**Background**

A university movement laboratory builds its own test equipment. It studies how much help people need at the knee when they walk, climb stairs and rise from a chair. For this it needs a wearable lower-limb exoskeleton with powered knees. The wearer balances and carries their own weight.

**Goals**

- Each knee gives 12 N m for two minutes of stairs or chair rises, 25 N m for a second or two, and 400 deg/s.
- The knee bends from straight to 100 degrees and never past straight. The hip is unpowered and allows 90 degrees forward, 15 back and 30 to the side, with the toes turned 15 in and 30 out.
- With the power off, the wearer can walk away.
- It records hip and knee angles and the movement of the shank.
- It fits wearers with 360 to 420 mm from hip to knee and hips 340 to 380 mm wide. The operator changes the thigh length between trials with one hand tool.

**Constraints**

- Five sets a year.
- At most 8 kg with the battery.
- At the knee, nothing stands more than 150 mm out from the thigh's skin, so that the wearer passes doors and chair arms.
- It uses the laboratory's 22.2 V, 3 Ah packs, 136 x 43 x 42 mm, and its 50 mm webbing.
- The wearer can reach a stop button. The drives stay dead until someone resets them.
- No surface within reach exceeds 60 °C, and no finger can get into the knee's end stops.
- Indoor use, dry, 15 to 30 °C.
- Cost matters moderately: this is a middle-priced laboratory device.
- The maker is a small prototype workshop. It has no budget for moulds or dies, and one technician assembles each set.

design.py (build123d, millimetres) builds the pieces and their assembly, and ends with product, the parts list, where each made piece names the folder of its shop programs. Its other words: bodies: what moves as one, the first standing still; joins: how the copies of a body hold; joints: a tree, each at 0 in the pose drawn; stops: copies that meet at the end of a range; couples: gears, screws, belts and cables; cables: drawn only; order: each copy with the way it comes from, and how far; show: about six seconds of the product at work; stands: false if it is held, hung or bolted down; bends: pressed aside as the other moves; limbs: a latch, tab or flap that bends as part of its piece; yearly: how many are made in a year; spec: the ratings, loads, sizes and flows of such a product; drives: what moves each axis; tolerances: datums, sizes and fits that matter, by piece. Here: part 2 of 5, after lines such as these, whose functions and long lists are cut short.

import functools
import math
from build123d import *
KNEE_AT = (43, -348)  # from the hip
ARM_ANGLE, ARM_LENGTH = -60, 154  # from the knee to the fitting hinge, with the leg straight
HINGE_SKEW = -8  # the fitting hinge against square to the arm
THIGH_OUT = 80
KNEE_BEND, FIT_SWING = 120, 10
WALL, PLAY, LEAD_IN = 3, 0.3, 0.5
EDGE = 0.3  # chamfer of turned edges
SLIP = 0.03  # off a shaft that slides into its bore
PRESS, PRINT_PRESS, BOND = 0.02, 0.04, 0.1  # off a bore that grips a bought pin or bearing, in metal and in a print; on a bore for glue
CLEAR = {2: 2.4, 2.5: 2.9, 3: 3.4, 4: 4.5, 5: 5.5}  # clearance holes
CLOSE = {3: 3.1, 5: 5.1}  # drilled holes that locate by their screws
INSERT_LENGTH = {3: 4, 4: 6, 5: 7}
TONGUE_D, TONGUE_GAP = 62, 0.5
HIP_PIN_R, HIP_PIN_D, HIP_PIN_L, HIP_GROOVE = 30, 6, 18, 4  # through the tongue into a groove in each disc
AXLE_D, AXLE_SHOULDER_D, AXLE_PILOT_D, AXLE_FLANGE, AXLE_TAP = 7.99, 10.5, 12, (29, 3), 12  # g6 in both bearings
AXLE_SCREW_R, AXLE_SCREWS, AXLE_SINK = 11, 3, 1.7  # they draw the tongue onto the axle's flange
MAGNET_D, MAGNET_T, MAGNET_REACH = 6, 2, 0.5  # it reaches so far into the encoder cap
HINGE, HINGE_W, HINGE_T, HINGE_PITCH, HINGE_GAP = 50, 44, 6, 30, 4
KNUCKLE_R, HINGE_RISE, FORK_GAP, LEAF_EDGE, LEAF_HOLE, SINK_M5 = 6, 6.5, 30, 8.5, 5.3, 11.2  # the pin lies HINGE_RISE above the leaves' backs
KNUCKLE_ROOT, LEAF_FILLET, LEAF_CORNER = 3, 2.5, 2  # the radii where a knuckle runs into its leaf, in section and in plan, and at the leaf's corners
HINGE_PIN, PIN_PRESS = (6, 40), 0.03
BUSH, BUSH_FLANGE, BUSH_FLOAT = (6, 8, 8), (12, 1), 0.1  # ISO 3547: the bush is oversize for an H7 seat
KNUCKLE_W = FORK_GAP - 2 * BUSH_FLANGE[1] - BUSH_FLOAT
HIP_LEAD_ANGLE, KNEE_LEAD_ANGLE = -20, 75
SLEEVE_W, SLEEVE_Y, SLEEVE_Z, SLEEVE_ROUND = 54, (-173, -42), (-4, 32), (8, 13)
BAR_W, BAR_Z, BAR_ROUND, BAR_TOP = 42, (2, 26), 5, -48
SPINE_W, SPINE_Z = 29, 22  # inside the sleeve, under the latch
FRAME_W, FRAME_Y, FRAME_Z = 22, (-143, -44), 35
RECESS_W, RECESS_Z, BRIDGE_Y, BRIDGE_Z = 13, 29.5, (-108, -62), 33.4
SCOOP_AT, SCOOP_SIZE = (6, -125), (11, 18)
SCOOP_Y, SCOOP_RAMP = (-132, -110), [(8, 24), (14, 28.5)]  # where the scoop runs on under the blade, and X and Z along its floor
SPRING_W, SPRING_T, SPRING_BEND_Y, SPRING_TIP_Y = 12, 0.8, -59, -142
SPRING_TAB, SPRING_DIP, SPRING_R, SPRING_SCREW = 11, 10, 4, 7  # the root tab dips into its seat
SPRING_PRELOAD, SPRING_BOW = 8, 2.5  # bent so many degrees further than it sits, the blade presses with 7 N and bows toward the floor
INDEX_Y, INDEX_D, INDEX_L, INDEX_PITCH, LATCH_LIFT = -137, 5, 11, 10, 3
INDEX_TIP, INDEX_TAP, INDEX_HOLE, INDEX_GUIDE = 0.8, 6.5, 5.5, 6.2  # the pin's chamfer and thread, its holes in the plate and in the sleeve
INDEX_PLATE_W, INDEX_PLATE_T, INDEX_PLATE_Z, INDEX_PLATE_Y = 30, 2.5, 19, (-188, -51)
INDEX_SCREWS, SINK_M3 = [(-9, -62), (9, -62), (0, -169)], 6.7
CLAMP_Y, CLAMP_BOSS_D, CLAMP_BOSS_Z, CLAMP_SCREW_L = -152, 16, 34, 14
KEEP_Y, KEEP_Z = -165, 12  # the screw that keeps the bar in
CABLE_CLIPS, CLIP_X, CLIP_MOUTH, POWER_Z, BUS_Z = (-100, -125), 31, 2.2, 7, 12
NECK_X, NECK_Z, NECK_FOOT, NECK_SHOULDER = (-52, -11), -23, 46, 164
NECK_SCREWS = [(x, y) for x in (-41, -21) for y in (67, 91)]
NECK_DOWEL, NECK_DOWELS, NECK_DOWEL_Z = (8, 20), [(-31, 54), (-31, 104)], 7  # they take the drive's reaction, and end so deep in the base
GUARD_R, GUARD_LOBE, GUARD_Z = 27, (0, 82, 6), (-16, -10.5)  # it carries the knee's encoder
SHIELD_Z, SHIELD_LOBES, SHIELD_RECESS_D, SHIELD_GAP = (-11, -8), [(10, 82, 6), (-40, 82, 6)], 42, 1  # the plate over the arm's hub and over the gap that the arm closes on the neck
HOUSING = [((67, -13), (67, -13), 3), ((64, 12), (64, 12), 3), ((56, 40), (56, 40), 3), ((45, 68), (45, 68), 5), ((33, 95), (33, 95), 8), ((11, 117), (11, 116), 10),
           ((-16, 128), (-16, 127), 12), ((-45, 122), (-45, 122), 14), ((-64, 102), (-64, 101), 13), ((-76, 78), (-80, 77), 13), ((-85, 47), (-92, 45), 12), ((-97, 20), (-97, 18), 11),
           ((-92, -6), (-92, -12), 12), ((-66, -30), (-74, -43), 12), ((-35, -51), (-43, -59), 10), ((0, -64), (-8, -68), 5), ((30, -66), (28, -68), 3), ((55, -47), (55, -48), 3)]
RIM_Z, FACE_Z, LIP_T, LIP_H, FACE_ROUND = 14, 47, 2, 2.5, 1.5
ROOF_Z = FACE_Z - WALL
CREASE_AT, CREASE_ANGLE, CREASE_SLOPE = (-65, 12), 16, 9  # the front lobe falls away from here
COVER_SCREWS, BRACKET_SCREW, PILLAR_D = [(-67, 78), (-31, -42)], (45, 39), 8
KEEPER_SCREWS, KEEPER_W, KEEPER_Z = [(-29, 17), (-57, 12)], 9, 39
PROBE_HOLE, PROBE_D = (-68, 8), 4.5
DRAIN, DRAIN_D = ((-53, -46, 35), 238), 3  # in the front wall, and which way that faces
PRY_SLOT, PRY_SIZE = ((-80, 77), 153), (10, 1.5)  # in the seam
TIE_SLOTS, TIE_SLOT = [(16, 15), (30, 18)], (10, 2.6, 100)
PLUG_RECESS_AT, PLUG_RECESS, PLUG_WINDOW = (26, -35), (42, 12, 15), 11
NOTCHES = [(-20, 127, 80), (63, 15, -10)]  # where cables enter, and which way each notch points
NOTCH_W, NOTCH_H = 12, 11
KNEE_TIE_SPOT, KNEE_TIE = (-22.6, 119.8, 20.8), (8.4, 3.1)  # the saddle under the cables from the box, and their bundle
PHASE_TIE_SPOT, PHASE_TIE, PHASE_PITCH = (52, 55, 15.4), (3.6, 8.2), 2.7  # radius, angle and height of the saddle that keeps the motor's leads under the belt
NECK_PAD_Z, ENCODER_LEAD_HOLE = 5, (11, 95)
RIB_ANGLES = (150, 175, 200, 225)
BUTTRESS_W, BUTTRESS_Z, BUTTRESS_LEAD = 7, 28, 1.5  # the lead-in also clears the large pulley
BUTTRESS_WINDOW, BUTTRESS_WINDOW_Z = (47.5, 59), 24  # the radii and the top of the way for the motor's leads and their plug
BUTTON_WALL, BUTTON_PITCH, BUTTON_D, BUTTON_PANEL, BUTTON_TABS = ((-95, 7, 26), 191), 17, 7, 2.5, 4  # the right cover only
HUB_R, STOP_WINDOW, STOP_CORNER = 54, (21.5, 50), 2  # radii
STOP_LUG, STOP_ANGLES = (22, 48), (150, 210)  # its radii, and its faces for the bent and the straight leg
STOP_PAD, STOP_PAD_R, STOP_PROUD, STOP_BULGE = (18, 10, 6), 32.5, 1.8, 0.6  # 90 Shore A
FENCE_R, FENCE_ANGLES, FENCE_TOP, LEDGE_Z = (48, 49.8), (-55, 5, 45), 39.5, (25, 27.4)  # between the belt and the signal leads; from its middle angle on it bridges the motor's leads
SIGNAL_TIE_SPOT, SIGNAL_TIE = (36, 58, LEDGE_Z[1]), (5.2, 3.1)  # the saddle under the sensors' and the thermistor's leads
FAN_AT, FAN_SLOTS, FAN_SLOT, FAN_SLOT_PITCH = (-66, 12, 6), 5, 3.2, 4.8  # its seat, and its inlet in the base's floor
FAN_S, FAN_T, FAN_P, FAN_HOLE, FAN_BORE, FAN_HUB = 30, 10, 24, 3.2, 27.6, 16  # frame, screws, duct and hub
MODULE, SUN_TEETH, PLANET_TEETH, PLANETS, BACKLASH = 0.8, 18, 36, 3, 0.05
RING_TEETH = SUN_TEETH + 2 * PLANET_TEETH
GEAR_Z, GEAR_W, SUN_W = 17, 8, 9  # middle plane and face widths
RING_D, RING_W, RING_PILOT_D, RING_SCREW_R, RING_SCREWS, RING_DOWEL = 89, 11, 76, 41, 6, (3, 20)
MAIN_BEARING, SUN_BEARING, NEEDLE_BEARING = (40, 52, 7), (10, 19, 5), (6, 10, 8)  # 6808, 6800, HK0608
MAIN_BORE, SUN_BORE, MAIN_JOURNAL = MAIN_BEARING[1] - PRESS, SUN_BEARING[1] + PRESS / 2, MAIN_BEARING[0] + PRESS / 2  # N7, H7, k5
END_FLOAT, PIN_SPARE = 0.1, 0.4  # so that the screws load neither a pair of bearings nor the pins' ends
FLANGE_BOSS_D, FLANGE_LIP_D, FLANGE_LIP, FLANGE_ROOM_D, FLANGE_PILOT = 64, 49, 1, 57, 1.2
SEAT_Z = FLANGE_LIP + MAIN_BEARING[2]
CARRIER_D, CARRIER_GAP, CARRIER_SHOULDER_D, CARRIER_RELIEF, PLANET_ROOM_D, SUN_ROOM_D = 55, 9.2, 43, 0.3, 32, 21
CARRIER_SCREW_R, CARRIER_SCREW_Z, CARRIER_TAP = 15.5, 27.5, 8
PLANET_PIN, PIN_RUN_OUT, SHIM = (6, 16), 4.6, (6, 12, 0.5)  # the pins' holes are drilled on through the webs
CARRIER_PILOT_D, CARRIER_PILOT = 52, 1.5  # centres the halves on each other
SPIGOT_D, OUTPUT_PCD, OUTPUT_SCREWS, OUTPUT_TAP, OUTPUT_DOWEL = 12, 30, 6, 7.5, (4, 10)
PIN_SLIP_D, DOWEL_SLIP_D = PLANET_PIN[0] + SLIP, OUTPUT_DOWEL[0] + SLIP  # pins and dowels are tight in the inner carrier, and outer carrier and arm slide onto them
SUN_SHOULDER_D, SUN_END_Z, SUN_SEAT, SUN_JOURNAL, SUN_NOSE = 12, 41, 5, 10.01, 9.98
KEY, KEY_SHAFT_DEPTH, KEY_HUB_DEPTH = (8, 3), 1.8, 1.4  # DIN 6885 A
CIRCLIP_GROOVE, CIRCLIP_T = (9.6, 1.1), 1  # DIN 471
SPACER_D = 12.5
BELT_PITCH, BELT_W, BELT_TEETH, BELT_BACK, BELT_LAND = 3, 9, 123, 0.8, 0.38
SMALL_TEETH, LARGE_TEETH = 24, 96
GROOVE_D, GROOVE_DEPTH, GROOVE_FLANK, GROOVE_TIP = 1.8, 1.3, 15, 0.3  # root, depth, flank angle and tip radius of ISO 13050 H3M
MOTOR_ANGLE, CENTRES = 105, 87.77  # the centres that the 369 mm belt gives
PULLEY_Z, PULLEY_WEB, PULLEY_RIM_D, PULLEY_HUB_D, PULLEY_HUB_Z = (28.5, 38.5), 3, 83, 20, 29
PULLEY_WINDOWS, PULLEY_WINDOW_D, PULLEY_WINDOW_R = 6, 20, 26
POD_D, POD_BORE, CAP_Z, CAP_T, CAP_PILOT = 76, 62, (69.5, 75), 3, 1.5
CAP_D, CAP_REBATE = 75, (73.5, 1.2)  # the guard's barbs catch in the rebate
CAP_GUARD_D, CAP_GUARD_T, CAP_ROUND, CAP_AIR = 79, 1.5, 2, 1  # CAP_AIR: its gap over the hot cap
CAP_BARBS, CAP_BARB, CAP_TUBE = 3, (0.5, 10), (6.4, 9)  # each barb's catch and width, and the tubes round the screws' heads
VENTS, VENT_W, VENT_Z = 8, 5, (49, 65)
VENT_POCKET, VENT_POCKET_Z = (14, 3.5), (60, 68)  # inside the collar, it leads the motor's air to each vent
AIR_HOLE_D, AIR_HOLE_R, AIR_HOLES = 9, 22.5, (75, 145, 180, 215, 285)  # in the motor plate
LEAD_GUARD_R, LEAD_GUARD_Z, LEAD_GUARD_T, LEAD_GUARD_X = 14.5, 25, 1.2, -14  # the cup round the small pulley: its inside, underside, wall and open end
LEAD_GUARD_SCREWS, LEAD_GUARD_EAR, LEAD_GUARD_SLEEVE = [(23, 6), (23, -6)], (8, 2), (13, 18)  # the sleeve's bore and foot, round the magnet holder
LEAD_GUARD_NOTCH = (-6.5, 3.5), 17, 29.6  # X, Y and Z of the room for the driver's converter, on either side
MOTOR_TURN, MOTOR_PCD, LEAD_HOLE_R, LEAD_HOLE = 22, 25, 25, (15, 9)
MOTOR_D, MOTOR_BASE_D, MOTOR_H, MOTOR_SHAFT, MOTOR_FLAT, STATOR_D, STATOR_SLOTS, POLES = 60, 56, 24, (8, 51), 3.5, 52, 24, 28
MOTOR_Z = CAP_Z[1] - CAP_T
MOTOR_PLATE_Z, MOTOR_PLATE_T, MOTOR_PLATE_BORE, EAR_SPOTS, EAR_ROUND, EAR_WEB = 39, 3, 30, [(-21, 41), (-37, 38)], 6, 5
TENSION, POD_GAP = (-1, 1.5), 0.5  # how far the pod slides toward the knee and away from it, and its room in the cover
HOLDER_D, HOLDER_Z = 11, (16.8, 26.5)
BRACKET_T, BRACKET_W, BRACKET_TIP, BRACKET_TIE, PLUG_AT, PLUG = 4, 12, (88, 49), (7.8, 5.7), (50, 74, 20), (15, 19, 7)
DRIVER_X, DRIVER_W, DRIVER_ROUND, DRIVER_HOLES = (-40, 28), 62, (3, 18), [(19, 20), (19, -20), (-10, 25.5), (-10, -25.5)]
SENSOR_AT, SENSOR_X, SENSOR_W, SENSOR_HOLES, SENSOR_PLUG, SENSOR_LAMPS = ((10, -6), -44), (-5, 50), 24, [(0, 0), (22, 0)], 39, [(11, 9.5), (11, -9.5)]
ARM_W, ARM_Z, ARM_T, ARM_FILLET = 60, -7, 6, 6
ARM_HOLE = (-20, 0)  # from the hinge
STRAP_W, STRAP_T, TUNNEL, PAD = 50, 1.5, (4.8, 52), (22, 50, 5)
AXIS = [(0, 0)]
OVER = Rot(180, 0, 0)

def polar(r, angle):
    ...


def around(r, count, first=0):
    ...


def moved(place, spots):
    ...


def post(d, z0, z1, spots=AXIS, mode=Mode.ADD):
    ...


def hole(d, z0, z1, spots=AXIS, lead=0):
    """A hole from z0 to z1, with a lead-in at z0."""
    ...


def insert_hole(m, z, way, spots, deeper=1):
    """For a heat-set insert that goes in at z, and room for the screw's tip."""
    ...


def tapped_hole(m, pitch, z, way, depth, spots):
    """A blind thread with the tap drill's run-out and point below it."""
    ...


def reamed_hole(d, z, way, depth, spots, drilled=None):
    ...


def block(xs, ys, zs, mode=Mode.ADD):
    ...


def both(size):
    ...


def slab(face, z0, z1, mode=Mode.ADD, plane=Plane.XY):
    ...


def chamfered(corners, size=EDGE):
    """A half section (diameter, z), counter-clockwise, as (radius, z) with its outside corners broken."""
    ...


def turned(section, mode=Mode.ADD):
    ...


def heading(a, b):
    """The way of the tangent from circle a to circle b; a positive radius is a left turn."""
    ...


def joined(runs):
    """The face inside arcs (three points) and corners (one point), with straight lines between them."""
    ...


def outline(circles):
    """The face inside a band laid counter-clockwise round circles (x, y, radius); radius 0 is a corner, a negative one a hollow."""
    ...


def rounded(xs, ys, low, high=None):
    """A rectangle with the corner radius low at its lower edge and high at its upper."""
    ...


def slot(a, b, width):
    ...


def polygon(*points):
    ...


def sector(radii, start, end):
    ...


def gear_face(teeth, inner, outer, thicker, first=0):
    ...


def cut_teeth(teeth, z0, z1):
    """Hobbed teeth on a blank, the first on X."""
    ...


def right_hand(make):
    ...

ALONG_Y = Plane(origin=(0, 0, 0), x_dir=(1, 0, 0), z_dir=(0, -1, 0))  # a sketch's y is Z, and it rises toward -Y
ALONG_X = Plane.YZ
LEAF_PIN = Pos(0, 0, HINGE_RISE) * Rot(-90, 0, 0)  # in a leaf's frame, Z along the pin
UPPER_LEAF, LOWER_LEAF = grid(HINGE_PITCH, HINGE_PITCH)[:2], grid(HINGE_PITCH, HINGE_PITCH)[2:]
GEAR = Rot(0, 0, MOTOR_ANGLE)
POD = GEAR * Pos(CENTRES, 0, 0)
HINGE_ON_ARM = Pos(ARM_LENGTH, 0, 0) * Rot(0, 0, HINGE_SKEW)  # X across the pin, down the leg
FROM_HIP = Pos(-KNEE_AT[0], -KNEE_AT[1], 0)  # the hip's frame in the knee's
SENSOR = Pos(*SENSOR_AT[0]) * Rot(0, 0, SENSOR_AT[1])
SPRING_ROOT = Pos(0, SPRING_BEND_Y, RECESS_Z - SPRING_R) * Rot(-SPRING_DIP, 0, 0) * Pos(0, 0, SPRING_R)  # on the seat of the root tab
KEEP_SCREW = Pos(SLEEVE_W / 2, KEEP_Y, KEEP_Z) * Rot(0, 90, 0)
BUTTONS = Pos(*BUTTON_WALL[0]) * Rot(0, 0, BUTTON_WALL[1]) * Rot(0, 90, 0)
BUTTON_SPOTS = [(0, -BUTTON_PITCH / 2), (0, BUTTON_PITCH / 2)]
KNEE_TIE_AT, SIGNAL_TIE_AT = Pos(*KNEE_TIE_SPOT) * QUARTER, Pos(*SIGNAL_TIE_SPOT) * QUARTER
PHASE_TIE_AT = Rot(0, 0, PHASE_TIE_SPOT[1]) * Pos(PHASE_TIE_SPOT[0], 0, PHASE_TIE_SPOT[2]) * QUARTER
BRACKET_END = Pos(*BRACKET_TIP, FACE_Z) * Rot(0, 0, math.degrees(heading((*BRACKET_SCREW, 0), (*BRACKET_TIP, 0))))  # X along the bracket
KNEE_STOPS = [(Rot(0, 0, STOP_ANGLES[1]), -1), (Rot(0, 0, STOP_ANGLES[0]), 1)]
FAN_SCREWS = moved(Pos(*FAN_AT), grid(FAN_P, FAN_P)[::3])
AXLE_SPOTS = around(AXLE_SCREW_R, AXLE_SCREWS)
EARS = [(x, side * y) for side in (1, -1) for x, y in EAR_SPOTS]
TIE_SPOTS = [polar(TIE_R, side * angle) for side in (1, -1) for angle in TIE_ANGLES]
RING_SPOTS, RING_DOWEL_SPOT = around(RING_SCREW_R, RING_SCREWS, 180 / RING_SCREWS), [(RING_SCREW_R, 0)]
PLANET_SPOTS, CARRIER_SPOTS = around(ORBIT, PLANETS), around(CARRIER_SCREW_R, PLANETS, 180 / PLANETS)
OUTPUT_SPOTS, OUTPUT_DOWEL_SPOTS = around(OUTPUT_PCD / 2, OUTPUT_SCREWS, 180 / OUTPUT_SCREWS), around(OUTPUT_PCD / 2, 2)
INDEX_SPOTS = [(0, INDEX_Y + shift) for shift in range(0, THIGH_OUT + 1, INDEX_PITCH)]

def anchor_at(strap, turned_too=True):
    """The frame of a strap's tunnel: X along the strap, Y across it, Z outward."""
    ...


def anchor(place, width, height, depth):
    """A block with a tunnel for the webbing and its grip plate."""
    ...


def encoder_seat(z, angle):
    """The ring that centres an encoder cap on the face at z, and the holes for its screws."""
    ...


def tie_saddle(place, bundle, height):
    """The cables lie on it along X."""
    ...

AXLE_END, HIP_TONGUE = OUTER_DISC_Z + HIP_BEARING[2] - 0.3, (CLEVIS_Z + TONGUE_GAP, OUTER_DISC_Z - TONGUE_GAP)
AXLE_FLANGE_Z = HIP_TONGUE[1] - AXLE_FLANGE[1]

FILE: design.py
# ================================================================ thigh
@functools.cache
def make_thigh_sleeve_left():
    (low, high), bore_top = SCOOP_RAMP, BAR_TOP + 0.5
    with BuildPart(mode=Mode.PRIVATE) as scoop:  # the finger goes down beside the blade and under its edge
        with BuildSketch(Plane.XY.offset(low[1])):
            with Locations(SCOOP_AT):
                Ellipse(*SCOOP_SIZE)
                Rectangle(30, 50, align=(Align.MAX, Align.CENTER), mode=Mode.SUBTRACT)
            add(polygon((-RECESS_W / 2, SCOOP_Y[0]), (SCOOP_AT[0], SCOOP_Y[0]), (SCOOP_AT[0], SCOOP_Y[1]), (-RECESS_W / 2, SCOOP_Y[1])))
        extrude(amount=FRAME_Z - low[1])
        slab(polygon(low, (SLEEVE_W / 2, low[1]), (SLEEVE_W / 2, high[1]), high), 0, -SLEEVE_Y[0], Mode.SUBTRACT, ALONG_Y)
    with BuildPart() as sleeve:
        slab(rounded(both(SLEEVE_W), SLEEVE_Z, *SLEEVE_ROUND), -SLEEVE_Y[1], -SLEEVE_Y[0], plane=ALONG_Y)
        fillet(sleeve.faces().sort_by(Axis.Y)[-1].edges(), 2.5)
        fillet(sleeve.faces().sort_by(Axis.Y)[0].edges(), 1.2)
        slab(outline([(0, 0, TONGUE_D / 2), (-30, -34, -10), (-20, -60, 0), (20, -60, 0), (30, -34, -10)]), *HIP_TONGUE)
        slab(rounded(both(FRAME_W), FRAME_Y, 3), SLEEVE_Z[1] - 1, FRAME_Z)
        post(CLAMP_BOSS_D, SLEEVE_Z[1] - 1, CLAMP_BOSS_Z, [(0, CLAMP_Y)])
        fillet(sleeve.faces().sort_by(Axis.Z)[-1].edges(), 2)
        anchor(anchor_at("Upper thigh strap"), 34, TUNNEL[1] + 14, 9)
        for y in CABLE_CLIPS:  # open, so that the cables go in with their plugs on
            slab(rounded((SLEEVE_W / 2 - 3, CLIP_X + 5), (POWER_Z - 5, BUS_Z + 4.5), 3), -y - 3, -y + 3, plane=ALONG_Y)
            slab(slot((CLIP_X, POWER_Z), (CLIP_X, BUS_Z), 5.5), -y - 3, -y + 3, Mode.SUBTRACT, ALONG_Y)
            with Locations((CLIP_X, y, (POWER_Z + BUS_Z) / 2)):
                block((0, 6), both(6), both(CLIP_MOUTH), Mode.SUBTRACT)
        # the bore for the neck's bar
        bore = lambda more: rounded(both(BAR_W + 2 * more), (BAR_Z[0] - more, BAR_Z[1] + more), BAR_ROUND + more)
        slab(bore(PLAY), -bore_top, -SLEEVE_Y[0] + 10, Mode.SUBTRACT, ALONG_Y)
        loft([ALONG_Y.offset(-SLEEVE_Y[0] - depth).location * bore(PLAY + 1 - depth) for depth in (0, 1)], mode=Mode.SUBTRACT)
        slab(polygon((SLEEVE_Y[0] + 1, BAR_Z[1] + 1), (SLEEVE_Y[0] + 4, SPINE_Z), (bore_top, SPINE_Z), (bore_top, BAR_Z[1] + 1)), *both(SPINE_W), plane=ALONG_X)
        # the recess of the latch spring, under a bridge
        block(both(RECESS_W), (SPRING_TIP_Y - 0.5, SLEEVE_Y[1]), (RECESS_Z, BRIDGE_Z), Mode.SUBTRACT)
        block(both(RECESS_W), (SPRING_TIP_Y - 0.5, FRAME_Y[1] - 2.5), (RECESS_Z, FRAME_Z), Mode.SUBTRACT)
        block((-RECESS_W / 2, FRAME_W / 2), (FRAME_Y[0], SCOOP_AT[1]), (SLEEVE_Z[1], FRAME_Z), Mode.SUBTRACT)  # the frame is open past the blade's tip
        with BuildSketch(Plane.XY.offset(BRIDGE_Z)):
            with Locations((0, sum(BRIDGE_Y) / 2)):
                Rectangle(RECESS_W + 1, BRIDGE_Y[1] - BRIDGE_Y[0] + 8)
            with Locations((0, BRIDGE_Y[0] - 6), (0, BRIDGE_Y[1] + 6)):
                Circle(RECESS_W / 2 - 0.5, mode=Mode.SUBTRACT)
        extrude(amount=FRAME_Z - BRIDGE_Z)
        with Locations(SPRING_ROOT):
            block(both(RECESS_W), (0, SPRING_TAB + 0.5), (0, 4), Mode.SUBTRACT)
            insert_hole(3, 0, -1, [(0, SPRING_SCREW)], 4)
        block(both(RECESS_W), (SCOOP_Y[0], SPRING_BEND_Y - 1), (RECESS_Z - SPRING_BOW, RECESS_Z), Mode.SUBTRACT)  # the blade bears at its tip only
        add(scoop.part, mode=Mode.SUBTRACT)
        hole(INDEX_GUIDE, RECESS_Z, SPINE_Z, [(0, INDEX_Y)])
        insert_hole(5, CLAMP_BOSS_Z, -1, [(0, CLAMP_Y)], CLAMP_BOSS_Z - INSERT_LENGTH[5] - SPINE_Z)
        with Locations(KEEP_SCREW):
            hole(5, 0, -6)
        hole(AXLE_FLANGE[0] + PLAY, HIP_TONGUE[1], AXLE_FLANGE_Z)
        hole(AXLE_PILOT_D, AXLE_FLANGE_Z, HIP_TONGUE[0], lead=EDGE)
        hole(SINK_M3, HIP_TONGUE[0], HIP_TONGUE[0] + AXLE_SINK, AXLE_SPOTS)
        hole(CLEAR[3], HIP_TONGUE[0] + AXLE_SINK, AXLE_FLANGE_Z, AXLE_SPOTS, (SINK_M3 - CLEAR[3]) / 2)
        hole(HIP_PIN_D + BOND, *HIP_TONGUE, [(0, -HIP_PIN_R)], LEAD_IN)
    return sleeve.part


def make_thigh_sleeve_right():
    return right_hand(make_thigh_sleeve_left)


def make_latch_spring():
    """Drawn in place on the sleeve, but for a quarter turn: its X runs up the thigh."""
    centre, dip = (SPRING_BEND_Y, RECESS_Z - SPRING_R), math.radians(SPRING_DIP)
    arc = lambda r: [(centre[0] + r * math.sin(a), centre[1] + r * math.cos(a)) for a in (0, dip / 2, dip)]
    end = lambda r: [(arc(r)[-1][0] + SPRING_TAB * math.cos(dip), arc(r)[-1][1] - SPRING_TAB * math.sin(dip))]
    inner, outer = SPRING_R, SPRING_R + SPRING_T
    with BuildPart() as spring:
        slab(joined([[(SPRING_TIP_Y, RECESS_Z)], arc(inner), end(inner), end(outer), arc(outer)[::-1], [(SPRING_TIP_Y, RECESS_Z + SPRING_T)]]), *both(SPRING_W), plane=ALONG_Y)
        hole(CLEAR[3], RECESS_Z, RECESS_Z + SPRING_T, [(INDEX_Y, 0)])
        with Locations(Rot(0, 0, -90) * SPRING_ROOT):
            hole(CLEAR[3], 0, SPRING_T, [(0, SPRING_SCREW)])
    return spring.part


INDEX_SECTION = chamfered([(0, -INDEX_L), (INDEX_D - 2 * INDEX_TIP, -INDEX_L), (INDEX_D, INDEX_TIP - INDEX_L), (INDEX_D, 0), (0, 0)], 0.2)


def make_index_pin():
    with BuildPart() as pin:
        turned(INDEX_SECTION)
        tapped_hole(3, 0.5, 0, -1, INDEX_TAP, AXIS)
    return pin.part


def make_index_plate():
    """Its X runs up the thigh, from the hip axis."""
    with BuildPart() as plate:
        slab(rounded(INDEX_PLATE_Y, both(INDEX_PLATE_W), 2), 0, INDEX_PLATE_T)
        hole(INDEX_HOLE, INDEX_PLATE_T, 0, [(y, x) for x, y in INDEX_SPOTS], LEAD_IN)
        with Locations(*[(y, x, INDEX_PLATE_T) for x, y in INDEX_SCREWS]):
            CounterSinkHole(CLEAR[3] / 2, SINK_M3 / 2, counter_sink_angle=90)
    return plate.part


@functools.cache
def make_neck_left():
    middle, top = -KNEE_AT[0], BAR_TOP - KNEE_AT[1]
    bar = (middle - BAR_W / 2, middle + BAR_W / 2)
    # Sections down the crank: Y, from and to in X, from and to in Z.
    crank = [(NECK_SHOULDER, bar, BAR_Z), (154, (bar[0], bar[1] + 1), (-7, 26)), (145, (bar[0] + 2, bar[1] + 3), (-17, 24)), (137, (bar[0] + 6, bar[1] + 6), (-22, 15)), (129, (NECK_X[0] - 2, NECK_X[1] - 2), (NECK_Z, 2)), (120, NECK_X, (NECK_Z, 0))]
    with BuildPart() as neck:
        slab(rounded(bar, BAR_Z, BAR_ROUND), -top, -NECK_SHOULDER, plane=ALONG_Y)
        chamfer(neck.faces().sort_by(Axis.Y)[-1].edges(), 1)
        loft([ALONG_Y.offset(-y).location * rounded(xs, zs, BAR_ROUND) for y, xs, zs in crank])
        slab(rounded(NECK_X, (NECK_Z, 0), BAR_ROUND), -crank[-1][0], -NECK_FOOT, plane=ALONG_Y)
        hole(2 * (HUB_R + SHIELD_GAP), SHIELD_Z[1], 0)
        slab(outline([(0, 0, GUARD_R), GUARD_LOBE, (NECK_X[0] + 12, GUARD_LOBE[1], 6), (NECK_X[0] + 3, NECK_FOOT + 4, 2), (NECK_X[0] + 14, 16, 11)]), *GUARD_Z)
        slab(outline([(0, 0, HUB_R), *SHIELD_LOBES]), *SHIELD_Z)
        hole(SHIELD_RECESS_D, SHIELD_Z[1], GUARD_Z[1])
        anchor(anchor_at("Lower thigh strap"), 22, TUNNEL[1] + 8, 13)
        slab(outline([(153, 4, 2), (140, 5, 2), (142, -9, 2)]), bar[0] - 1, bar[0] + 9, Mode.SUBTRACT, ALONG_X)  # pocket in the crank's front
        with Locations(FROM_HIP):
            block(both(INDEX_PLATE_W + 0.6), (INDEX_PLATE_Y[0] - PLAY, BAR_TOP), (INDEX_PLATE_Z, BAR_Z[1] + 2), Mode.SUBTRACT)
            hole(INDEX_D + 1, INDEX_PLATE_Z, INDEX_PLATE_Z - 2, INDEX_SPOTS)
            insert_hole(3, INDEX_PLATE_Z, -1, INDEX_SCREWS, 2.5)
            block((BAR_W / 2 - 3, BAR_W / 2 + 1), (KEEP_Y - 2, KEEP_Y + THIGH_OUT + 2), (KEEP_Z - 2.4, KEEP_Z + 2.4), Mode.SUBTRACT)  # the keep screw runs here
            for y in range(-165, -70, 22):  # lightening pockets on the wearer's side
                block(both(BAR_W - 16), (y - 9, y + 9), (BAR_Z[0], BAR_Z[0] + 8), Mode.SUBTRACT)
        insert_hole(5, 0, -1, NECK_SCREWS)
        reamed_hole(NECK_DOWEL[0] - PRINT_PRESS, 0, -1, NECK_DOWEL[1] - NECK_DOWEL_Z, NECK_DOWELS)
        hole(SPIGOT_D + 3, *GUARD_Z, lead=LEAD_IN)
        encoder_seat(GUARD_Z[0], KNEE_LEAD_ANGLE)
    return neck.part


def make_neck_right():
    return right_hand(make_neck_left)


# ================================================================ knee housing
def housing_face(z, inset=0, level=None):
    """The housing's section at z, set in by a wall; drawn at level, if that is given."""
    rim = [Vector(row[1]) for row in HOUSING]
    inward = lambda ring, k: (ring[(k + 1) % len(ring)] - ring[k - 1]).normalized().rotate(Axis.Z, 90)
    if z < RIM_Z:
        ring = [p + inward(rim, k) * HOUSING[k][2] * (1 - z / RIM_Z) for k, p in enumerate(rim)]
    else:
        ring = [p + (Vector(row[0]) - p) * ((z - RIM_Z) / (FACE_Z - RIM_Z)) for p, row in zip(rim, HOUSING)]
    points = [p + inward(ring, k) * inset + Vector(0, 0, z if level is None else level) for k, p in enumerate(ring)]
    return Face(Wire([Edge.make_spline(points, periodic=True, parameters=list(range(len(points) + 1)))]))


def notches():
    for x, y, angle in NOTCHES:
        with Locations(Pos(x, y) * Rot(0, 0, angle)):
            block((-9, 6), both(NOTCH_W), (RIM_Z, RIM_Z + NOTCH_H), Mode.SUBTRACT)


def stop_pad_places():
    """The arm squeezes a pad with about the drive's peak torque before it meets the hard seat beside it."""
    return [place * Pos(STOP_PAD_R, side * (STOP_PAD[1] / 2 - STOP_PROUD), ARM_Z) for place, side in KNEE_STOPS]


@functools.cache
def make_knee_base_left():
    cover_pillars, ear_pillars = COVER_SCREWS + [BRACKET_SCREW], moved(POD, EARS)
    lip = WALL + PLAY + LIP_T
    with BuildPart(mode=Mode.PRIVATE) as room:  # the dish's hollow, less what stands in it
        loft([housing_face(WALL, lip - 1), housing_face(RIM_Z, lip)], ruled=True)
        post(RING_D + 1, 0, SEAT_Z, mode=Mode.SUBTRACT)
        slab(sector((GUARD_R, STOP_WINDOW[1]), *STOP_ANGLES), 0, NECK_PAD_Z, Mode.SUBTRACT)
        block((NECK_X[0] - 1, NECK_X[1] + 1), (32, 120), (0, NECK_PAD_Z), Mode.SUBTRACT)
        for angle in RIB_ANGLES:
            with Locations(Rot(0, 0, angle)):
                block((RING_D / 2, 110), both(2.5), (0, SEAT_Z - 0.5), Mode.SUBTRACT)
        with Locations(FAN_AT):
            block(both(FAN_S + 1), both(FAN_S + 1), (0, WALL))
            block(both(FAN_S + WALL), both(FAN_S + WALL), (-FAN_AT[2], 0), Mode.SUBTRACT)
        post(PILLAR_D, 0, RIM_Z, cover_pillars + ear_pillars, Mode.SUBTRACT)
        post(2 * NECK_DOWEL[0], 0, NECK_DOWEL_Z, NECK_DOWELS, Mode.SUBTRACT)
    with BuildPart() as base:
        loft([housing_face(0), housing_face(RIM_Z)], ruled=True)
        add(room.part, mode=Mode.SUBTRACT)
        loft([housing_face(z, WALL + PLAY) for z in (RIM_Z, RIM_Z + LIP_H)], ruled=True)  # the lip inside the cover
        loft([housing_face(RIM_Z, lip), housing_face(RIM_Z + LIP_H, lip - 0.4)], ruled=True, mode=Mode.SUBTRACT)
        post(PILLAR_D, RIM_Z, ROOF_Z, cover_pillars)
        post(PILLAR_D, RIM_Z, MOTOR_PLATE_Z, ear_pillars)
        for ends in (ear_pillars[:2], ear_pillars[2:]):  # webs against the belt's pull
            slab(slot(*ends, EAR_WEB), WALL - 1, MOTOR_PLATE_Z - 1)
            slab(slot(ends[1], AXIS[0], BUTTRESS_W), WALL - 1, BUTTRESS_Z)
        hole(RING_D + 1, SEAT_Z, RING_Z[1])
        hole(RING_D, BUTTRESS_Z, RING_Z[1], lead=BUTTRESS_LEAD)
        with Locations(Rot(0, 0, math.degrees(heading((0, 0, 0), (*ear_pillars[3], 0))))):
            block(BUTTRESS_WINDOW, both(PILLAR_D), (SEAT_Z, BUTTRESS_WINDOW_Z), Mode.SUBTRACT)
        slab(sector(STOP_LUG, *STOP_ANGLES), ARM_Z, 0)
        for place, side in KNEE_STOPS:
            with Locations(place):
                block((0, STOP_PAD_R + STOP_PAD[0] / 2 + STOP_BULGE), (-side, side * (STOP_PAD[1] - STOP_PROUD)), (ARM_Z, ARM_Z + STOP_PAD[2]), Mode.SUBTRACT)
        hole(FLANGE_BOSS_D, SEAT_Z, ARM_Z + STOP_PAD[2], lead=1)
        slab(sector(FENCE_R, *FENCE_ANGLES[:2]), WALL - 1, LEDGE_Z[0])
        slab(sector(FENCE_R, *FENCE_ANGLES[::2]), LEDGE_Z[0], FENCE_TOP)
        slab(sector((FENCE_R[0], math.hypot(*BRACKET_SCREW)), FENCE_ANGLES[2] - 8, FENCE_ANGLES[2]), *LEDGE_Z)
        insert_hole(3, FAN_AT[2], -1, FAN_SCREWS)
        for k in range(FAN_SLOTS):
            y = (k - (FAN_SLOTS - 1) / 2) * FAN_SLOT_PITCH
            reach = math.sqrt((FAN_BORE - FAN_SLOT) ** 2 / 4 - y ** 2)
            slab(Pos(*FAN_AT[:2]) * slot((-reach, y), (reach, y), FAN_SLOT), 0, WALL, Mode.SUBTRACT)
        hole(FAN_BORE + PLAY, FAN_AT[2], WALL, [FAN_AT[:2]])
        hole(NECK_DOWEL[0], 0, NECK_DOWEL_Z, NECK_DOWELS, LEAD_IN)
        insert_hole(3, SEAT_Z, -1, moved(GEAR, RING_SPOTS))
        hole(RING_DOWEL[0] + 0.2, SEAT_Z, SEAT_Z - 5, moved(GEAR, RING_DOWEL_SPOT), EDGE)
        insert_hole(3, ROOF_Z, -1, cover_pillars, 3)
        insert_hole(3, MOTOR_PLATE_Z, -1, ear_pillars, 2)
        hole(CLEAR[5], 0, NECK_PAD_Z, NECK_SCREWS)
        hole(7, 0, NECK_PAD_Z, [ENCODER_LEAD_HOLE], LEAD_IN)
        notches()
        tie_saddle(KNEE_TIE_AT, KNEE_TIE, KNEE_TIE_SPOT[2] - RIM_Z + 4)
        tie_saddle(PHASE_TIE_AT, PHASE_TIE, PHASE_TIE_SPOT[2] - WALL + 1)
        tie_saddle(SIGNAL_TIE_AT, SIGNAL_TIE, SIGNAL_TIE_SPOT[2] - WALL + 1)
    return base.part


def make_knee_base_right():
    return right_hand(make_knee_base_left)


@functools.cache
def make_knee_cover_left():
    def fall(z):  # the slope of the front lobe
        with Locations(Pos(*CREASE_AT, z) * Rot(0, 0, CREASE_ANGLE) * Rot(0, -CREASE_SLOPE, 0)):
            block((-80, 0), (-120, 120), (0, 30), Mode.SUBTRACT)
    with BuildPart(mode=Mode.PRIVATE) as room:
        loft([housing_face(z, WALL) for z in (RIM_Z, ROOF_Z)], ruled=True)
        fall(ROOF_Z)
    with BuildPart() as cover:
        loft([housing_face(z) for z in (RIM_Z, FACE_Z)], ruled=True)
        fall(FACE_Z)
        fillet([e for e in cover.edges() if e.bounding_box().min.Z > RIM_Z + 10 and e.geom_type != GeomType.LINE], FACE_ROUND)
        add(room.part, mode=Mode.SUBTRACT)
        slab(POD * slot(*[(x, 0) for x in TENSION], POD_D + 2 * POD_GAP), ROOF_Z, FACE_Z, Mode.SUBTRACT)
        hole(CLEAR[3], ROOF_Z, FACE_Z, COVER_SCREWS + KEEPER_SCREWS + [BRACKET_SCREW])
        hole(7.5, FACE_Z, FACE_Z - 1, COVER_SCREWS)
        hole(PROBE_D, FACE_Z, ROOF_Z - 2, [PROBE_HOLE])
        with Locations(Pos(*DRAIN[0]) * Rot(0, 0, DRAIN[1]) * Rot(0, 90, 0)):
            hole(DRAIN_D, 2, -5)
        with Locations(Pos(*PRY_SLOT[0]) * Rot(0, 0, PRY_SLOT[1])):
            block((-WALL - 1, 2), both(PRY_SIZE[0]), (RIM_Z, RIM_Z + PRY_SIZE[1]), Mode.SUBTRACT)
        hole(3.2, FACE_Z, FACE_Z - 1.8, [bracket_peg()])
        for spot in TIE_SLOTS:
            slab(Pos(*spot) * Rot(0, 0, TIE_SLOT[2]) * slot((-TIE_SLOT[0] / 2 + 1, 0), (TIE_SLOT[0] / 2 - 1, 0), TIE_SLOT[1]), ROOF_Z, FACE_Z, Mode.SUBTRACT)
        with Locations(Pos(*PLUG_RECESS_AT) * Rot(0, 0, PLUG_RECESS[2])):
            block(both(PLUG_RECESS[0]), both(PLUG_RECESS[1]), (FACE_Z - 1, FACE_Z), Mode.SUBTRACT)
        with Locations(Pos(*moved(SENSOR, [(SENSOR_PLUG, 0)])[0]) * Rot(0, 0, PLUG_RECESS[2])):
            block(both(PLUG_WINDOW + 2), both(PLUG_WINDOW), (ROOF_Z, FACE_Z), Mode.SUBTRACT)
        with Locations(SENSOR):
            block((4, 18), both(SENSOR_W - 1), (ROOF_Z, ROOF_Z + 1.5), Mode.SUBTRACT)  # room for the sensor's chips
            hole(2.5, ROOF_Z, FACE_Z, SENSOR_LAMPS)
            hole(CLEAR[2.5], ROOF_Z, FACE_Z, SENSOR_HOLES)
            hole(5.4, FACE_Z, FACE_Z - 0.8, SENSOR_HOLES)
        notches()
    return cover.part


def make_knee_cover_right():
    """The mirror of the left one, with a flat seat for the two buttons."""
    def with_buttons():
        with BuildPart() as cover:
            add(make_knee_cover_left())
            with Locations(BUTTONS):
                block(both(15), both(BUTTON_PITCH + 14), (-BUTTON_PANEL, 0))
                block(both(13), both(BUTTON_PITCH + 12), (0, 6), Mode.SUBTRACT)
                block(both(13), both(BUTTON_PITCH + 12), (-12, -BUTTON_PANEL), Mode.SUBTRACT)
                hole(BUTTON_D + 0.2, 0, -BUTTON_PANEL, BUTTON_SPOTS)
        return cover.part
    return right_hand(with_buttons)


def make_belt_keeper():
    """Keeps the belt on the large pulley; its X runs from the first screw to the second."""
    ends = [(0, 0), (math.dist(*KEEPER_SCREWS), 0)]
    with BuildPart() as keeper:
        slab(slot(*ends, KEEPER_W), KEEPER_Z, ROOF_Z)
        chamfer(keeper.faces().sort_by(Axis.Z)[0].edges(), 0.8)
        insert_hole(3, ROOF_Z, -1, ends)
    return keeper.part


def bracket_peg():
    return BRACKET_SCREW[0] - 3, BRACKET_SCREW[1] + 13

@functools.cache
def make_lead_bracket_left():
    top, (x, y) = FACE_Z + BRACKET_T, BRACKET_SCREW
    plug = Pos(*PLUG_AT[:2]) * Rot(0, 0, PLUG_AT[2])
    with BuildPart() as bracket:
        slab(slot(BRACKET_SCREW, BRACKET_TIP, BRACKET_W), FACE_Z, top)
        slab(outline([(x, y, 5.5), (x + 13, y + 5, 4), (PLUG_AT[0] + 9, PLUG_AT[1] - 2, 3), (PLUG_AT[0] - 6, PLUG_AT[1] - 6, 3)]), FACE_Z, top)
        post(3, FACE_Z - 1.5, FACE_Z, [bracket_peg()])
        hole(CLEAR[3], FACE_Z, top, [BRACKET_SCREW])
        with Locations(BRACKET_END):
            for step in range(-25, -5, 5):  # grooves for more ties
                block((step, step + 2), both(BRACKET_W + 2), (BRACKET_T - 1, BRACKET_T), Mode.SUBTRACT)
            block((-2, 1), both(5), (0, BRACKET_T), Mode.SUBTRACT)  # the tie goes through here
        with Locations(plug):
            block(both(PLUG[0] + 2 * PLAY), both(PLUG[1] + 2 * PLAY), (top - 1, top), Mode.SUBTRACT)  # the plug is glued to its floor
    return bracket.part


def make_lead_bracket_right():
    return right_hand(make_lead_bracket_left)


# ================================================================ motor pod
def motor_plate_face():
    """As it is cut, before its close holes are drilled."""
    ear = lambda k: (*EARS[k], EAR_ROUND)
    with BuildSketch() as plate:
        add(outline([(0, 0, POD_D / 2), ear(0), ear(1), ear(3), ear(2)]))
        Circle(MOTOR_PLATE_BORE / 2, mode=Mode.SUBTRACT)
        with Locations(*[polar(AIR_HOLE_R, angle) for angle in AIR_HOLES]):
            Circle(AIR_HOLE_D / 2, mode=Mode.SUBTRACT)
        for x, y in EARS:
            add(slot(*[(x - slide, y) for slide in TENSION], CLEAR[3]), mode=Mode.SUBTRACT)
    return plate.face()


def make_motor_plate():
    with BuildPart() as plate:
        slab(motor_plate_face(), 0, MOTOR_PLATE_T)
        hole(CLOSE[3], 0, MOTOR_PLATE_T, TIE_SPOTS + DRIVER_HOLES)
        hole(3, 0, MOTOR_PLATE_T, LEAD_GUARD_SCREWS)
    return plate.part


def make_lead_guard():
    """A cup under the motor plate, open along the belt: it keeps the driver's leads off the small pulley, the belt and the magnet holder."""
    along_belt = lambda more: outline([(0, 0, LEAD_GUARD_R + more), (-CENTRES, 0, LEAD_GUARD_R + (LARGE_D - SMALL_D) / 2 + more)])
    (bore, foot), (ear, thick), floor = LEAD_GUARD_SLEEVE, LEAD_GUARD_EAR, LEAD_GUARD_Z + LEAD_GUARD_T
    with BuildPart() as guard:
        slab(along_belt(LEAD_GUARD_T), LEAD_GUARD_Z, MOTOR_PLATE_Z)
        slab(outline([(0, 0, LEAD_GUARD_R), *[(*spot, ear / 2) for spot in LEAD_GUARD_SCREWS[::-1]]]), MOTOR_PLATE_Z - thick, MOTOR_PLATE_Z)
        slab(along_belt(0), floor, MOTOR_PLATE_Z, Mode.SUBTRACT)
        block((-2 * CENTRES, LEAD_GUARD_X), both(2 * LARGE_D), (0, MOTOR_PLATE_Z), Mode.SUBTRACT)
        xs, y, z = LEAD_GUARD_NOTCH
        for side in (-1, 1):
            block(xs, (side * y, side * DRIVER_W / 2), (0, z), Mode.SUBTRACT)
        post(bore + 2 * LEAD_GUARD_T, foot, floor)
        hole(bore, floor, foot, lead=LEAD_IN)
        hole(CLEAR[3], floor, MOTOR_PLATE_Z, LEAD_GUARD_SCREWS)
    return guard.part


def make_motor_collar():
    foot = MOTOR_PLATE_Z + MOTOR_PLATE_T
    with BuildPart() as collar:
        turned(chamfered([(POD_BORE, foot), (POD_D, foot), (POD_D, CAP_Z[0]), (POD_BORE, CAP_Z[0])], LEAD_IN))
        hole(CLEAR[3], foot, CAP_Z[0], TIE_SPOTS)
        with PolarLocations(POD_D / 2 - 4, VENTS):
            block((-5, 5), both(VENT_W), VENT_Z, Mode.SUBTRACT)
        with PolarLocations(POD_BORE / 2, VENTS):
            block(both(2 * VENT_POCKET[1]), both(VENT_POCKET[0]), VENT_POCKET_Z, Mode.SUBTRACT)
    return collar.part


CAP_FOOT, CAP_LEDGE = CAP_Z[0] - CAP_PILOT, CAP_Z[0] + CAP_REBATE[1]
CAP_SECTION = chamfered([(0, MOTOR_Z), (MOTOR_BASE_D + 0.1, MOTOR_Z), (MOTOR_BASE_D + 0.1, CAP_FOOT), (POD_BORE - PLAY, CAP_FOOT), (POD_BORE - PLAY, CAP_Z[0]), (CAP_REBATE[0], CAP_Z[0]),
                         (CAP_REBATE[0], CAP_LEDGE), (CAP_D, CAP_LEDGE), (CAP_D, CAP_Z[1]), (0, CAP_Z[1])])
MOTOR_SPOTS = around(MOTOR_PCD / 2, 4, MOTOR_TURN)
LEAD_HOLE_ENDS = moved(Rot(0, 0, MOTOR_TURN), [(LEAD_HOLE_R, y) for y in both(LEAD_HOLE[0] - LEAD_HOLE[1])])


@functools.cache
def make_motor_cap_left():
    """Aluminium: it centres the motor's base and takes the belt's pull."""
    with BuildPart() as cap:
        turned(CAP_SECTION)
        hole(3, *CAP_Z, TIE_SPOTS)
        hole(CLEAR[3], MOTOR_Z, CAP_Z[1], MOTOR_SPOTS)
        slab(slot(*LEAD_HOLE_ENDS, LEAD_HOLE[1]), MOTOR_Z - 1, CAP_Z[1], Mode.SUBTRACT)
    return cap.part


def make_motor_cap_right():
    return right_hand(make_motor_cap_left)


@functools.cache
def make_cap_guard_left():
    """Snapped over the aluminium cap with air between them, so that no hand meets hot metal."""
    inside, under, (catch, width) = CAP_GUARD_D / 2 - CAP_GUARD_T, CAP_Z[1] + CAP_AIR, CAP_BARB
    top, tip = under + CAP_GUARD_T, CAP_D / 2 - catch
    barb = Plane.XZ.location * polygon((inside + 1, CAP_Z[0]), (inside + 1, CAP_LEDGE), (tip, CAP_LEDGE), (tip + 0.7, CAP_Z[0]))
    span = math.degrees(width / inside)
    with BuildPart() as guard:
        post(CAP_GUARD_D, CAP_Z[0], top)
        fillet(guard.edges().sort_by(Axis.Z)[-1], CAP_ROUND)
        hole(2 * inside, CAP_Z[0], under)
        for k in range(CAP_BARBS):
            revolve(Rot(0, 0, 360 * k / CAP_BARBS - span / 2) * barb, Axis.Z, span)
        post(CAP_TUBE[1], CAP_Z[1], under, MOTOR_SPOTS)
        hole(CAP_TUBE[0], CAP_Z[1], top, MOTOR_SPOTS)
        slab(slot(*LEAD_HOLE_ENDS, LEAD_HOLE[1]), CAP_Z[1], top, Mode.SUBTRACT)
    return guard.part


def make_cap_guard_right():
    return right_hand(make_cap_guard_left)


SHAFT_END_Z = MOTOR_Z - MOTOR_SHAFT[1]
HOLDER_SECTION = chamfered([(0, HOLDER_Z[0] + MAGNET_T), (MAGNET_D + 0.1, HOLDER_Z[0] + MAGNET_T), (MAGNET_D + 0.1, HOLDER_Z[0]), (HOLDER_D, HOLDER_Z[0]), (HOLDER_D, HOLDER_Z[1]),
                            (MOTOR_SHAFT[0] + 0.05, HOLDER_Z[1]), (MOTOR_SHAFT[0] + 0.05, SHAFT_END_Z), (0, SHAFT_END_Z)])


def make_magnet_holder():
    with BuildPart() as holder:
        turned(HOLDER_SECTION)
    return holder.part


# ================================================================ gearing
RING_Z, CARRIER_Z = [(GEAR_Z - w / 2, GEAR_Z + w / 2) for w in (RING_W, CARRIER_GAP)]
TOP_SEAT_Z, HUB_Z, PILOT_TOP_Z = 2 * GEAR_Z - SEAT_Z, ARM_Z + ARM_T, CARRIER_Z[1] + CARRIER_PILOT
SUN_BEARINGS_Z = (GEAR_Z - SUN_SEAT - SUN_BEARING[2], GEAR_Z + SUN_SEAT)
SPIGOT_END_Z = GUARD_Z[0] - MAGNET_REACH
FLANGE_SECTION = chamfered([(FLANGE_LIP_D, 0), (FLANGE_BOSS_D - 2 * SLIP, 0), (FLANGE_BOSS_D - 2 * SLIP, SEAT_Z), (RING_D, SEAT_Z), (RING_D, RING_Z[0]), (RING_PILOT_D - SLIP, RING_Z[0]), (RING_PILOT_D - SLIP, RING_Z[0] + FLANGE_PILOT),
                            (FLANGE_ROOM_D, RING_Z[0] + FLANGE_PILOT), (FLANGE_ROOM_D, SEAT_Z), (MAIN_BORE, SEAT_Z), (MAIN_BORE, FLANGE_LIP - END_FLOAT / 2), (FLANGE_LIP_D, FLANGE_LIP - END_FLOAT / 2)])
RING_TIP_D = MODULE * (RING_TEETH - 2) + 0.2
RING_SECTION = chamfered([(RING_PILOT_D, -RING_W / 2), (RING_D, -RING_W / 2), (RING_D, RING_W / 2), (RING_PILOT_D, RING_W / 2), (RING_PILOT_D, GEAR_W / 2), (RING_TIP_D - 0.6, GEAR_W / 2), (RING_TIP_D - 0.6, -GEAR_W / 2), (RING_PILOT_D, -GEAR_W / 2)])
RING_GAPS = (RING_TEETH, RING_TIP_D / 2, MODULE * (RING_TEETH / 2 + 1.25), BACKLASH, 180 / RING_TEETH)
INNER_CARRIER_SECTION = chamfered([(0, SPIGOT_END_Z + MAGNET_T), (MAGNET_D + 0.1, SPIGOT_END_Z + MAGNET_T), (MAGNET_D + 0.1, SPIGOT_END_Z), (SPIGOT_D - SLIP, SPIGOT_END_Z), (SPIGOT_D - SLIP, HUB_Z), (MAIN_JOURNAL, HUB_Z),
                                   (MAIN_JOURNAL, SEAT_Z), (CARRIER_SHOULDER_D, SEAT_Z), (CARRIER_SHOULDER_D, SEAT_Z + CARRIER_RELIEF), (CARRIER_D, SEAT_Z + CARRIER_RELIEF), (CARRIER_D, PILOT_TOP_Z),
                                   (CARRIER_PILOT_D, PILOT_TOP_Z), (CARRIER_PILOT_D, CARRIER_Z[1]), (SUN_ROOM_D, CARRIER_Z[1]),
                                   (SUN_ROOM_D, CARRIER_Z[0]), (SUN_BORE, CARRIER_Z[0]), (SUN_BORE, SUN_BEARINGS_Z[0]), (SUN_BEARING[1] - 3, SUN_BEARINGS_Z[0]), (SUN_BEARING[1] - 3, SUN_BEARINGS_Z[0] - 1), (0, SUN_BEARINGS_Z[0] - 1)])
SUN_TOP_Z, CARRIER_TOP_Z = SUN_BEARINGS_Z[1] + SUN_BEARING[2], TOP_SEAT_Z + MAIN_BEARING[2]
OUTER_CARRIER_SECTION = chamfered([(SUN_BORE, CARRIER_Z[1]), (CARRIER_PILOT_D - SLIP, CARRIER_Z[1]), (CARRIER_PILOT_D - SLIP, PILOT_TOP_Z + 0.2), (CARRIER_D, PILOT_TOP_Z + 0.2),
                                   (CARRIER_D, TOP_SEAT_Z - CARRIER_RELIEF), (CARRIER_SHOULDER_D, TOP_SEAT_Z - CARRIER_RELIEF), (CARRIER_SHOULDER_D, TOP_SEAT_Z),
                                   (MAIN_JOURNAL, TOP_SEAT_Z), (MAIN_JOURNAL, CARRIER_TOP_Z), (PULLEY_HUB_D + 2, CARRIER_TOP_Z), (PULLEY_HUB_D + 2, SUN_TOP_Z + 1), (SUN_BEARING[1] - 3, SUN_TOP_Z + 1),
                                   (SUN_BEARING[1] - 3, SUN_TOP_Z + END_FLOAT), (SUN_BORE, SUN_TOP_Z + END_FLOAT)])
KEY_Z, PULLEY_BORE = (PULLEY_HUB_Z + PULLEY_Z[1]) / 2, SUN_BEARING[0]
SPACER_SECTION = chamfered([(SUN_BEARING[0] + 0.1, SUN_TOP_Z), (SPACER_D, SUN_TOP_Z), (SPACER_D, PULLEY_HUB_Z), (SUN_BEARING[0] + 0.1, PULLEY_HUB_Z)], 0.1)
LARGE_D, SMALL_D = [teeth * BELT_PITCH / math.pi - 2 * BELT_LAND for teeth in (LARGE_TEETH, SMALL_TEETH)]
PIN_DEPTH = (PLANET_PIN[1] - CARRIER_GAP) / 2


def sun_section(stock=0):
    """With stock on the journals for the grinder."""
    shaft, tips, (low, high) = SUN_JOURNAL + stock, MODULE * (SUN_TEETH + 2), (GEAR_Z - SUN_W / 2, GEAR_Z + SUN_W / 2)
    return chamfered([(0, SUN_BEARINGS_Z[0]), (shaft, SUN_BEARINGS_Z[0]), (shaft, GEAR_Z - SUN_SEAT), (SUN_SHOULDER_D, GEAR_Z - SUN_SEAT), (SUN_SHOULDER_D, low), (tips, low), (tips, high), (SUN_SHOULDER_D, high),
                      (SUN_SHOULDER_D, GEAR_Z + SUN_SEAT), (shaft, GEAR_Z + SUN_SEAT), (shaft, SUN_TOP_Z), (SUN_NOSE + stock, SUN_TOP_Z + 0.5), (SUN_NOSE + stock, SUN_END_Z), (0, SUN_END_Z)])


def planet_section(stock=0):
    bore, tips = NEEDLE_BEARING[1] - PRESS - stock, MODULE * (PLANET_TEETH + 2)
    return chamfered([(bore, 0), (tips, 0), (tips, GEAR_W), (bore, GEAR_W)])


def make_bearing_flange():
    with BuildPart() as flange:
        turned(FLANGE_SECTION)
        hole(CLEAR[3], SEAT_Z, RING_Z[0], RING_SPOTS)
        hole(RING_DOWEL[0] + SLIP, SEAT_Z, RING_Z[0], RING_DOWEL_SPOT)
    return flange.part


def make_ring_gear():
    with BuildPart() as ring:
        turned(RING_SECTION)
        slab(gear_face(*RING_GAPS), *both(RING_W), Mode.SUBTRACT)
        hole(CLEAR[3], *both(RING_W), RING_SPOTS)
        hole(RING_DOWEL[0] - PRESS, *both(RING_W), RING_DOWEL_SPOT)
    return ring.part


def make_planet():
    with BuildPart() as planet:
        turned(planet_section())
        cut_teeth(PLANET_TEETH, 0, GEAR_W)
    return planet.part


def key_face():
    """The key's outline, in a plane across X."""
    length, width = KEY
    return slot((0, KEY_Z - (length - width) / 2), (0, KEY_Z + (length - width) / 2), width)


def make_sun_shaft():
    with BuildPart() as sun:
        turned(sun_section())
        cut_teeth(SUN_TEETH, SUN_BEARINGS_Z[0], SUN_END_Z)
        turned([(CIRCLIP_GROOVE[0] / 2, PULLEY_Z[1]), (6, PULLEY_Z[1]), (6, PULLEY_Z[1] + CIRCLIP_GROOVE[1]), (CIRCLIP_GROOVE[0] / 2, PULLEY_Z[1] + CIRCLIP_GROOVE[1])], Mode.SUBTRACT)
        slab(key_face(), SUN_BEARING[0] / 2 - KEY_SHAFT_DEPTH, SUN_BEARING[0], Mode.SUBTRACT, ALONG_X)
    return sun.part


def make_inner_carrier():
    with BuildPart() as carrier:
        turned(INNER_CARRIER_SECTION)
        hole(PLANET_ROOM_D, CARRIER_Z[0], PILOT_TOP_Z, PLANET_SPOTS)
        reamed_hole(PLANET_PIN[0] - PIN_PRESS, CARRIER_Z[0], -1, PIN_DEPTH, PLANET_SPOTS, PIN_RUN_OUT)
        tapped_hole(3, 0.5, CARRIER_Z[1], -1, CARRIER_TAP, CARRIER_SPOTS)
        tapped_hole(4, 0.7, HUB_Z, 1, OUTPUT_TAP, OUTPUT_SPOTS)
        reamed_hole(OUTPUT_DOWEL[0] - PRESS, HUB_Z, 1, OUTPUT_DOWEL[1] / 2, OUTPUT_DOWEL_SPOTS)
    return carrier.part


def make_outer_carrier():
    with BuildPart() as carrier:
        turned(OUTER_CARRIER_SECTION)
        reamed_hole(PIN_SLIP_D, CARRIER_Z[1], 1, PIN_DEPTH + PIN_SPARE, PLANET_SPOTS, PIN_RUN_OUT)
        hole(CLEAR[3], CARRIER_Z[1], CARRIER_TOP_Z, CARRIER_SPOTS)
        hole(6, CARRIER_SCREW_Z, CARRIER_TOP_Z, CARRIER_SPOTS)
    return carrier.part


def make_pulley_spacer():
    with BuildPart() as spacer:
        turned(SPACER_SECTION)
    return spacer.part


def groove_circles(d, teeth, first=0):
    """Round a pulley: the tip, the root and the tip of each groove."""
    root, flank = d / 2 - GROOVE_DEPTH + GROOVE_D / 2, math.radians(GROOVE_FLANK)
    half = math.degrees(flank + math.asin((GROOVE_D / 2 + GROOVE_TIP - root * math.sin(flank)) / (d / 2 - GROOVE_TIP)))
    groove = [(d / 2 - GROOVE_TIP, -half, GROOVE_TIP), (root, 0, -GROOVE_D / 2), (d / 2 - GROOVE_TIP, half, GROOVE_TIP)]
    return [(*polar(r, first + 360 * k / teeth + angle), size) for k in range(teeth) for r, angle, size in groove]


def make_large_pulley():
    (low, high), bore = PULLEY_Z, PULLEY_BORE
    with BuildPart() as pulley:
        slab(outline(groove_circles(LARGE_D, LARGE_TEETH)), low, high)
        hole(PULLEY_RIM_D, low, high - PULLEY_WEB)
        post(PULLEY_HUB_D, PULLEY_HUB_Z, high)
        hole(bore, PULLEY_HUB_Z, high, lead=EDGE)
        hole(PULLEY_WINDOW_D, low, high, around(PULLEY_WINDOW_R, PULLEY_WINDOWS))
        block((0, SUN_BEARING[0] / 2 + KEY_HUB_DEPTH), both(KEY[1]), PULLEY_Z, Mode.SUBTRACT)
    return pulley.part


# ================================================================ shank
def hinge_edge(across):
    """The two ends of an edge along the hinge's pin, in the arm's frame, front end first."""
    half = ARM_W / 2 / math.cos(math.radians(HINGE_SKEW))
    middle = -across * math.tan(math.radians(HINGE_SKEW))
    return moved(HINGE_ON_ARM, [(across, middle - half), (across, middle + half)])


ARM_REAMED = [(SPIGOT_D, AXIS), (DOWEL_SLIP_D, OUTPUT_DOWEL_SPOTS)]
ARM_DRILLED = [(CLEAR[4], OUTPUT_SPOTS + moved(HINGE_ON_ARM, [ARM_HOLE])), (CLOSE[5], moved(HINGE_ON_ARM, UPPER_LEAF))]


def arm_face():
    """Its round hub stays behind the housing; the ends of the window in it meet the base's lug."""
    front, rear = hinge_edge(-HINGE_GAP)
    y = ARM_W / 2 + ARM_FILLET
    x = math.sqrt((HUB_R + ARM_FILLET) ** 2 - y ** 2)
    with BuildSketch() as window:
        add(sector(STOP_WINDOW, STOP_ANGLES[0] - ARM_ANGLE - KNEE_BEND, STOP_ANGLES[1] - ARM_ANGLE))
        fillet(window.vertices(), STOP_CORNER)
    with BuildSketch() as arm:
        add(outline([(0, 0, HUB_R), (x, -y, -ARM_FILLET), (*front, 0), (*rear, 0), (x, y, -ARM_FILLET)]))
        add(window.sketch, mode=Mode.SUBTRACT)
    return arm.face()


def make_output_arm():
    """Flat, about Z = 0: turned over, it serves the right leg."""
    with BuildPart() as arm:
        slab(arm_face(), *both(ARM_T))
        for d, spots in ARM_REAMED + ARM_DRILLED:
            hole(d, *both(ARM_T), spots)
    return arm.part


ROOT_X = math.sqrt((KNUCKLE_R + KNUCKLE_ROOT) ** 2 - (HINGE_T + KNUCKLE_ROOT - HINGE_RISE) ** 2)  # where a knuckle's root runs out on its leaf


def leaf_face(side):
    """In plan, with the pin along Y: the leaf on -X has the fork, the one on +X the knuckle between."""
    r, far = LEAF_FILLET, (side * (HINGE / 2 - LEAF_CORNER), HINGE_W / 2 - LEAF_CORNER, LEAF_CORNER)
    if side < 0:
        half = [(r - LEAF_EDGE, FORK_GAP / 2 - r, -r), (KNUCKLE_R, FORK_GAP / 2, 0), (KNUCKLE_R, HINGE_W / 2, 0), far]
    else:
        half = [far, (LEAF_EDGE + LEAF_CORNER, *far[1:]), (LEAF_EDGE - r, KNUCKLE_W / 2 + r, -r), (-KNUCKLE_R, KNUCKLE_W / 2, 0)]
    return outline(half + [(x, -y, r) for x, y, r in half[::-1]])


def hinge_leaf(side, bore, width):
    """The leaf's back is Z = 0."""
    end, root = HINGE / 2 + 1, HINGE_T + KNUCKLE_ROOT
    arc = lambda x, z, r, *angles: [(side * (x + dx), z + dz) for dx, dz in [polar(r, angle) for angle in angles]]
    meet = math.degrees(math.atan2(root - HINGE_RISE, ROOT_X))
    section = joined([arc(0, KNUCKLE_R, KNUCKLE_R, 180, 225, 270), [(side * end, 0)], [(side * end, HINGE_T)], arc(ROOT_X, root, KNUCKLE_ROOT, 270, 240, 180 + meet), arc(0, HINGE_RISE, KNUCKLE_R, meet, 90, 180)])
    with BuildPart() as leaf:
        slab(leaf_face(side), 0, HINGE_RISE + KNUCKLE_R + 1)
        slab(section, *both(HINGE), Mode.INTERSECT, ALONG_Y)
        with Locations(LEAF_PIN, LEAF_PIN * OVER):
            hole(bore, width / 2, 0, lead=EDGE)
        hole(LEAF_HOLE, HINGE_T, 0, UPPER_LEAF if side < 0 else LOWER_LEAF, (SINK_M5 - LEAF_HOLE) / 2)
    return leaf.part


def make_hinge_upper_leaf():
    """The pin is tight in its fork. It also carries the hip link."""
    return hinge_leaf(-1, HINGE_PIN[0] - PIN_PRESS, HINGE_W)


def make_hinge_lower_leaf():
    """The knee's torque passes through the two bushes at the ends of its knuckle."""
    return hinge_leaf(1, BUSH[1], KNUCKLE_W)


SWING = math.radians(FIT_SWING)
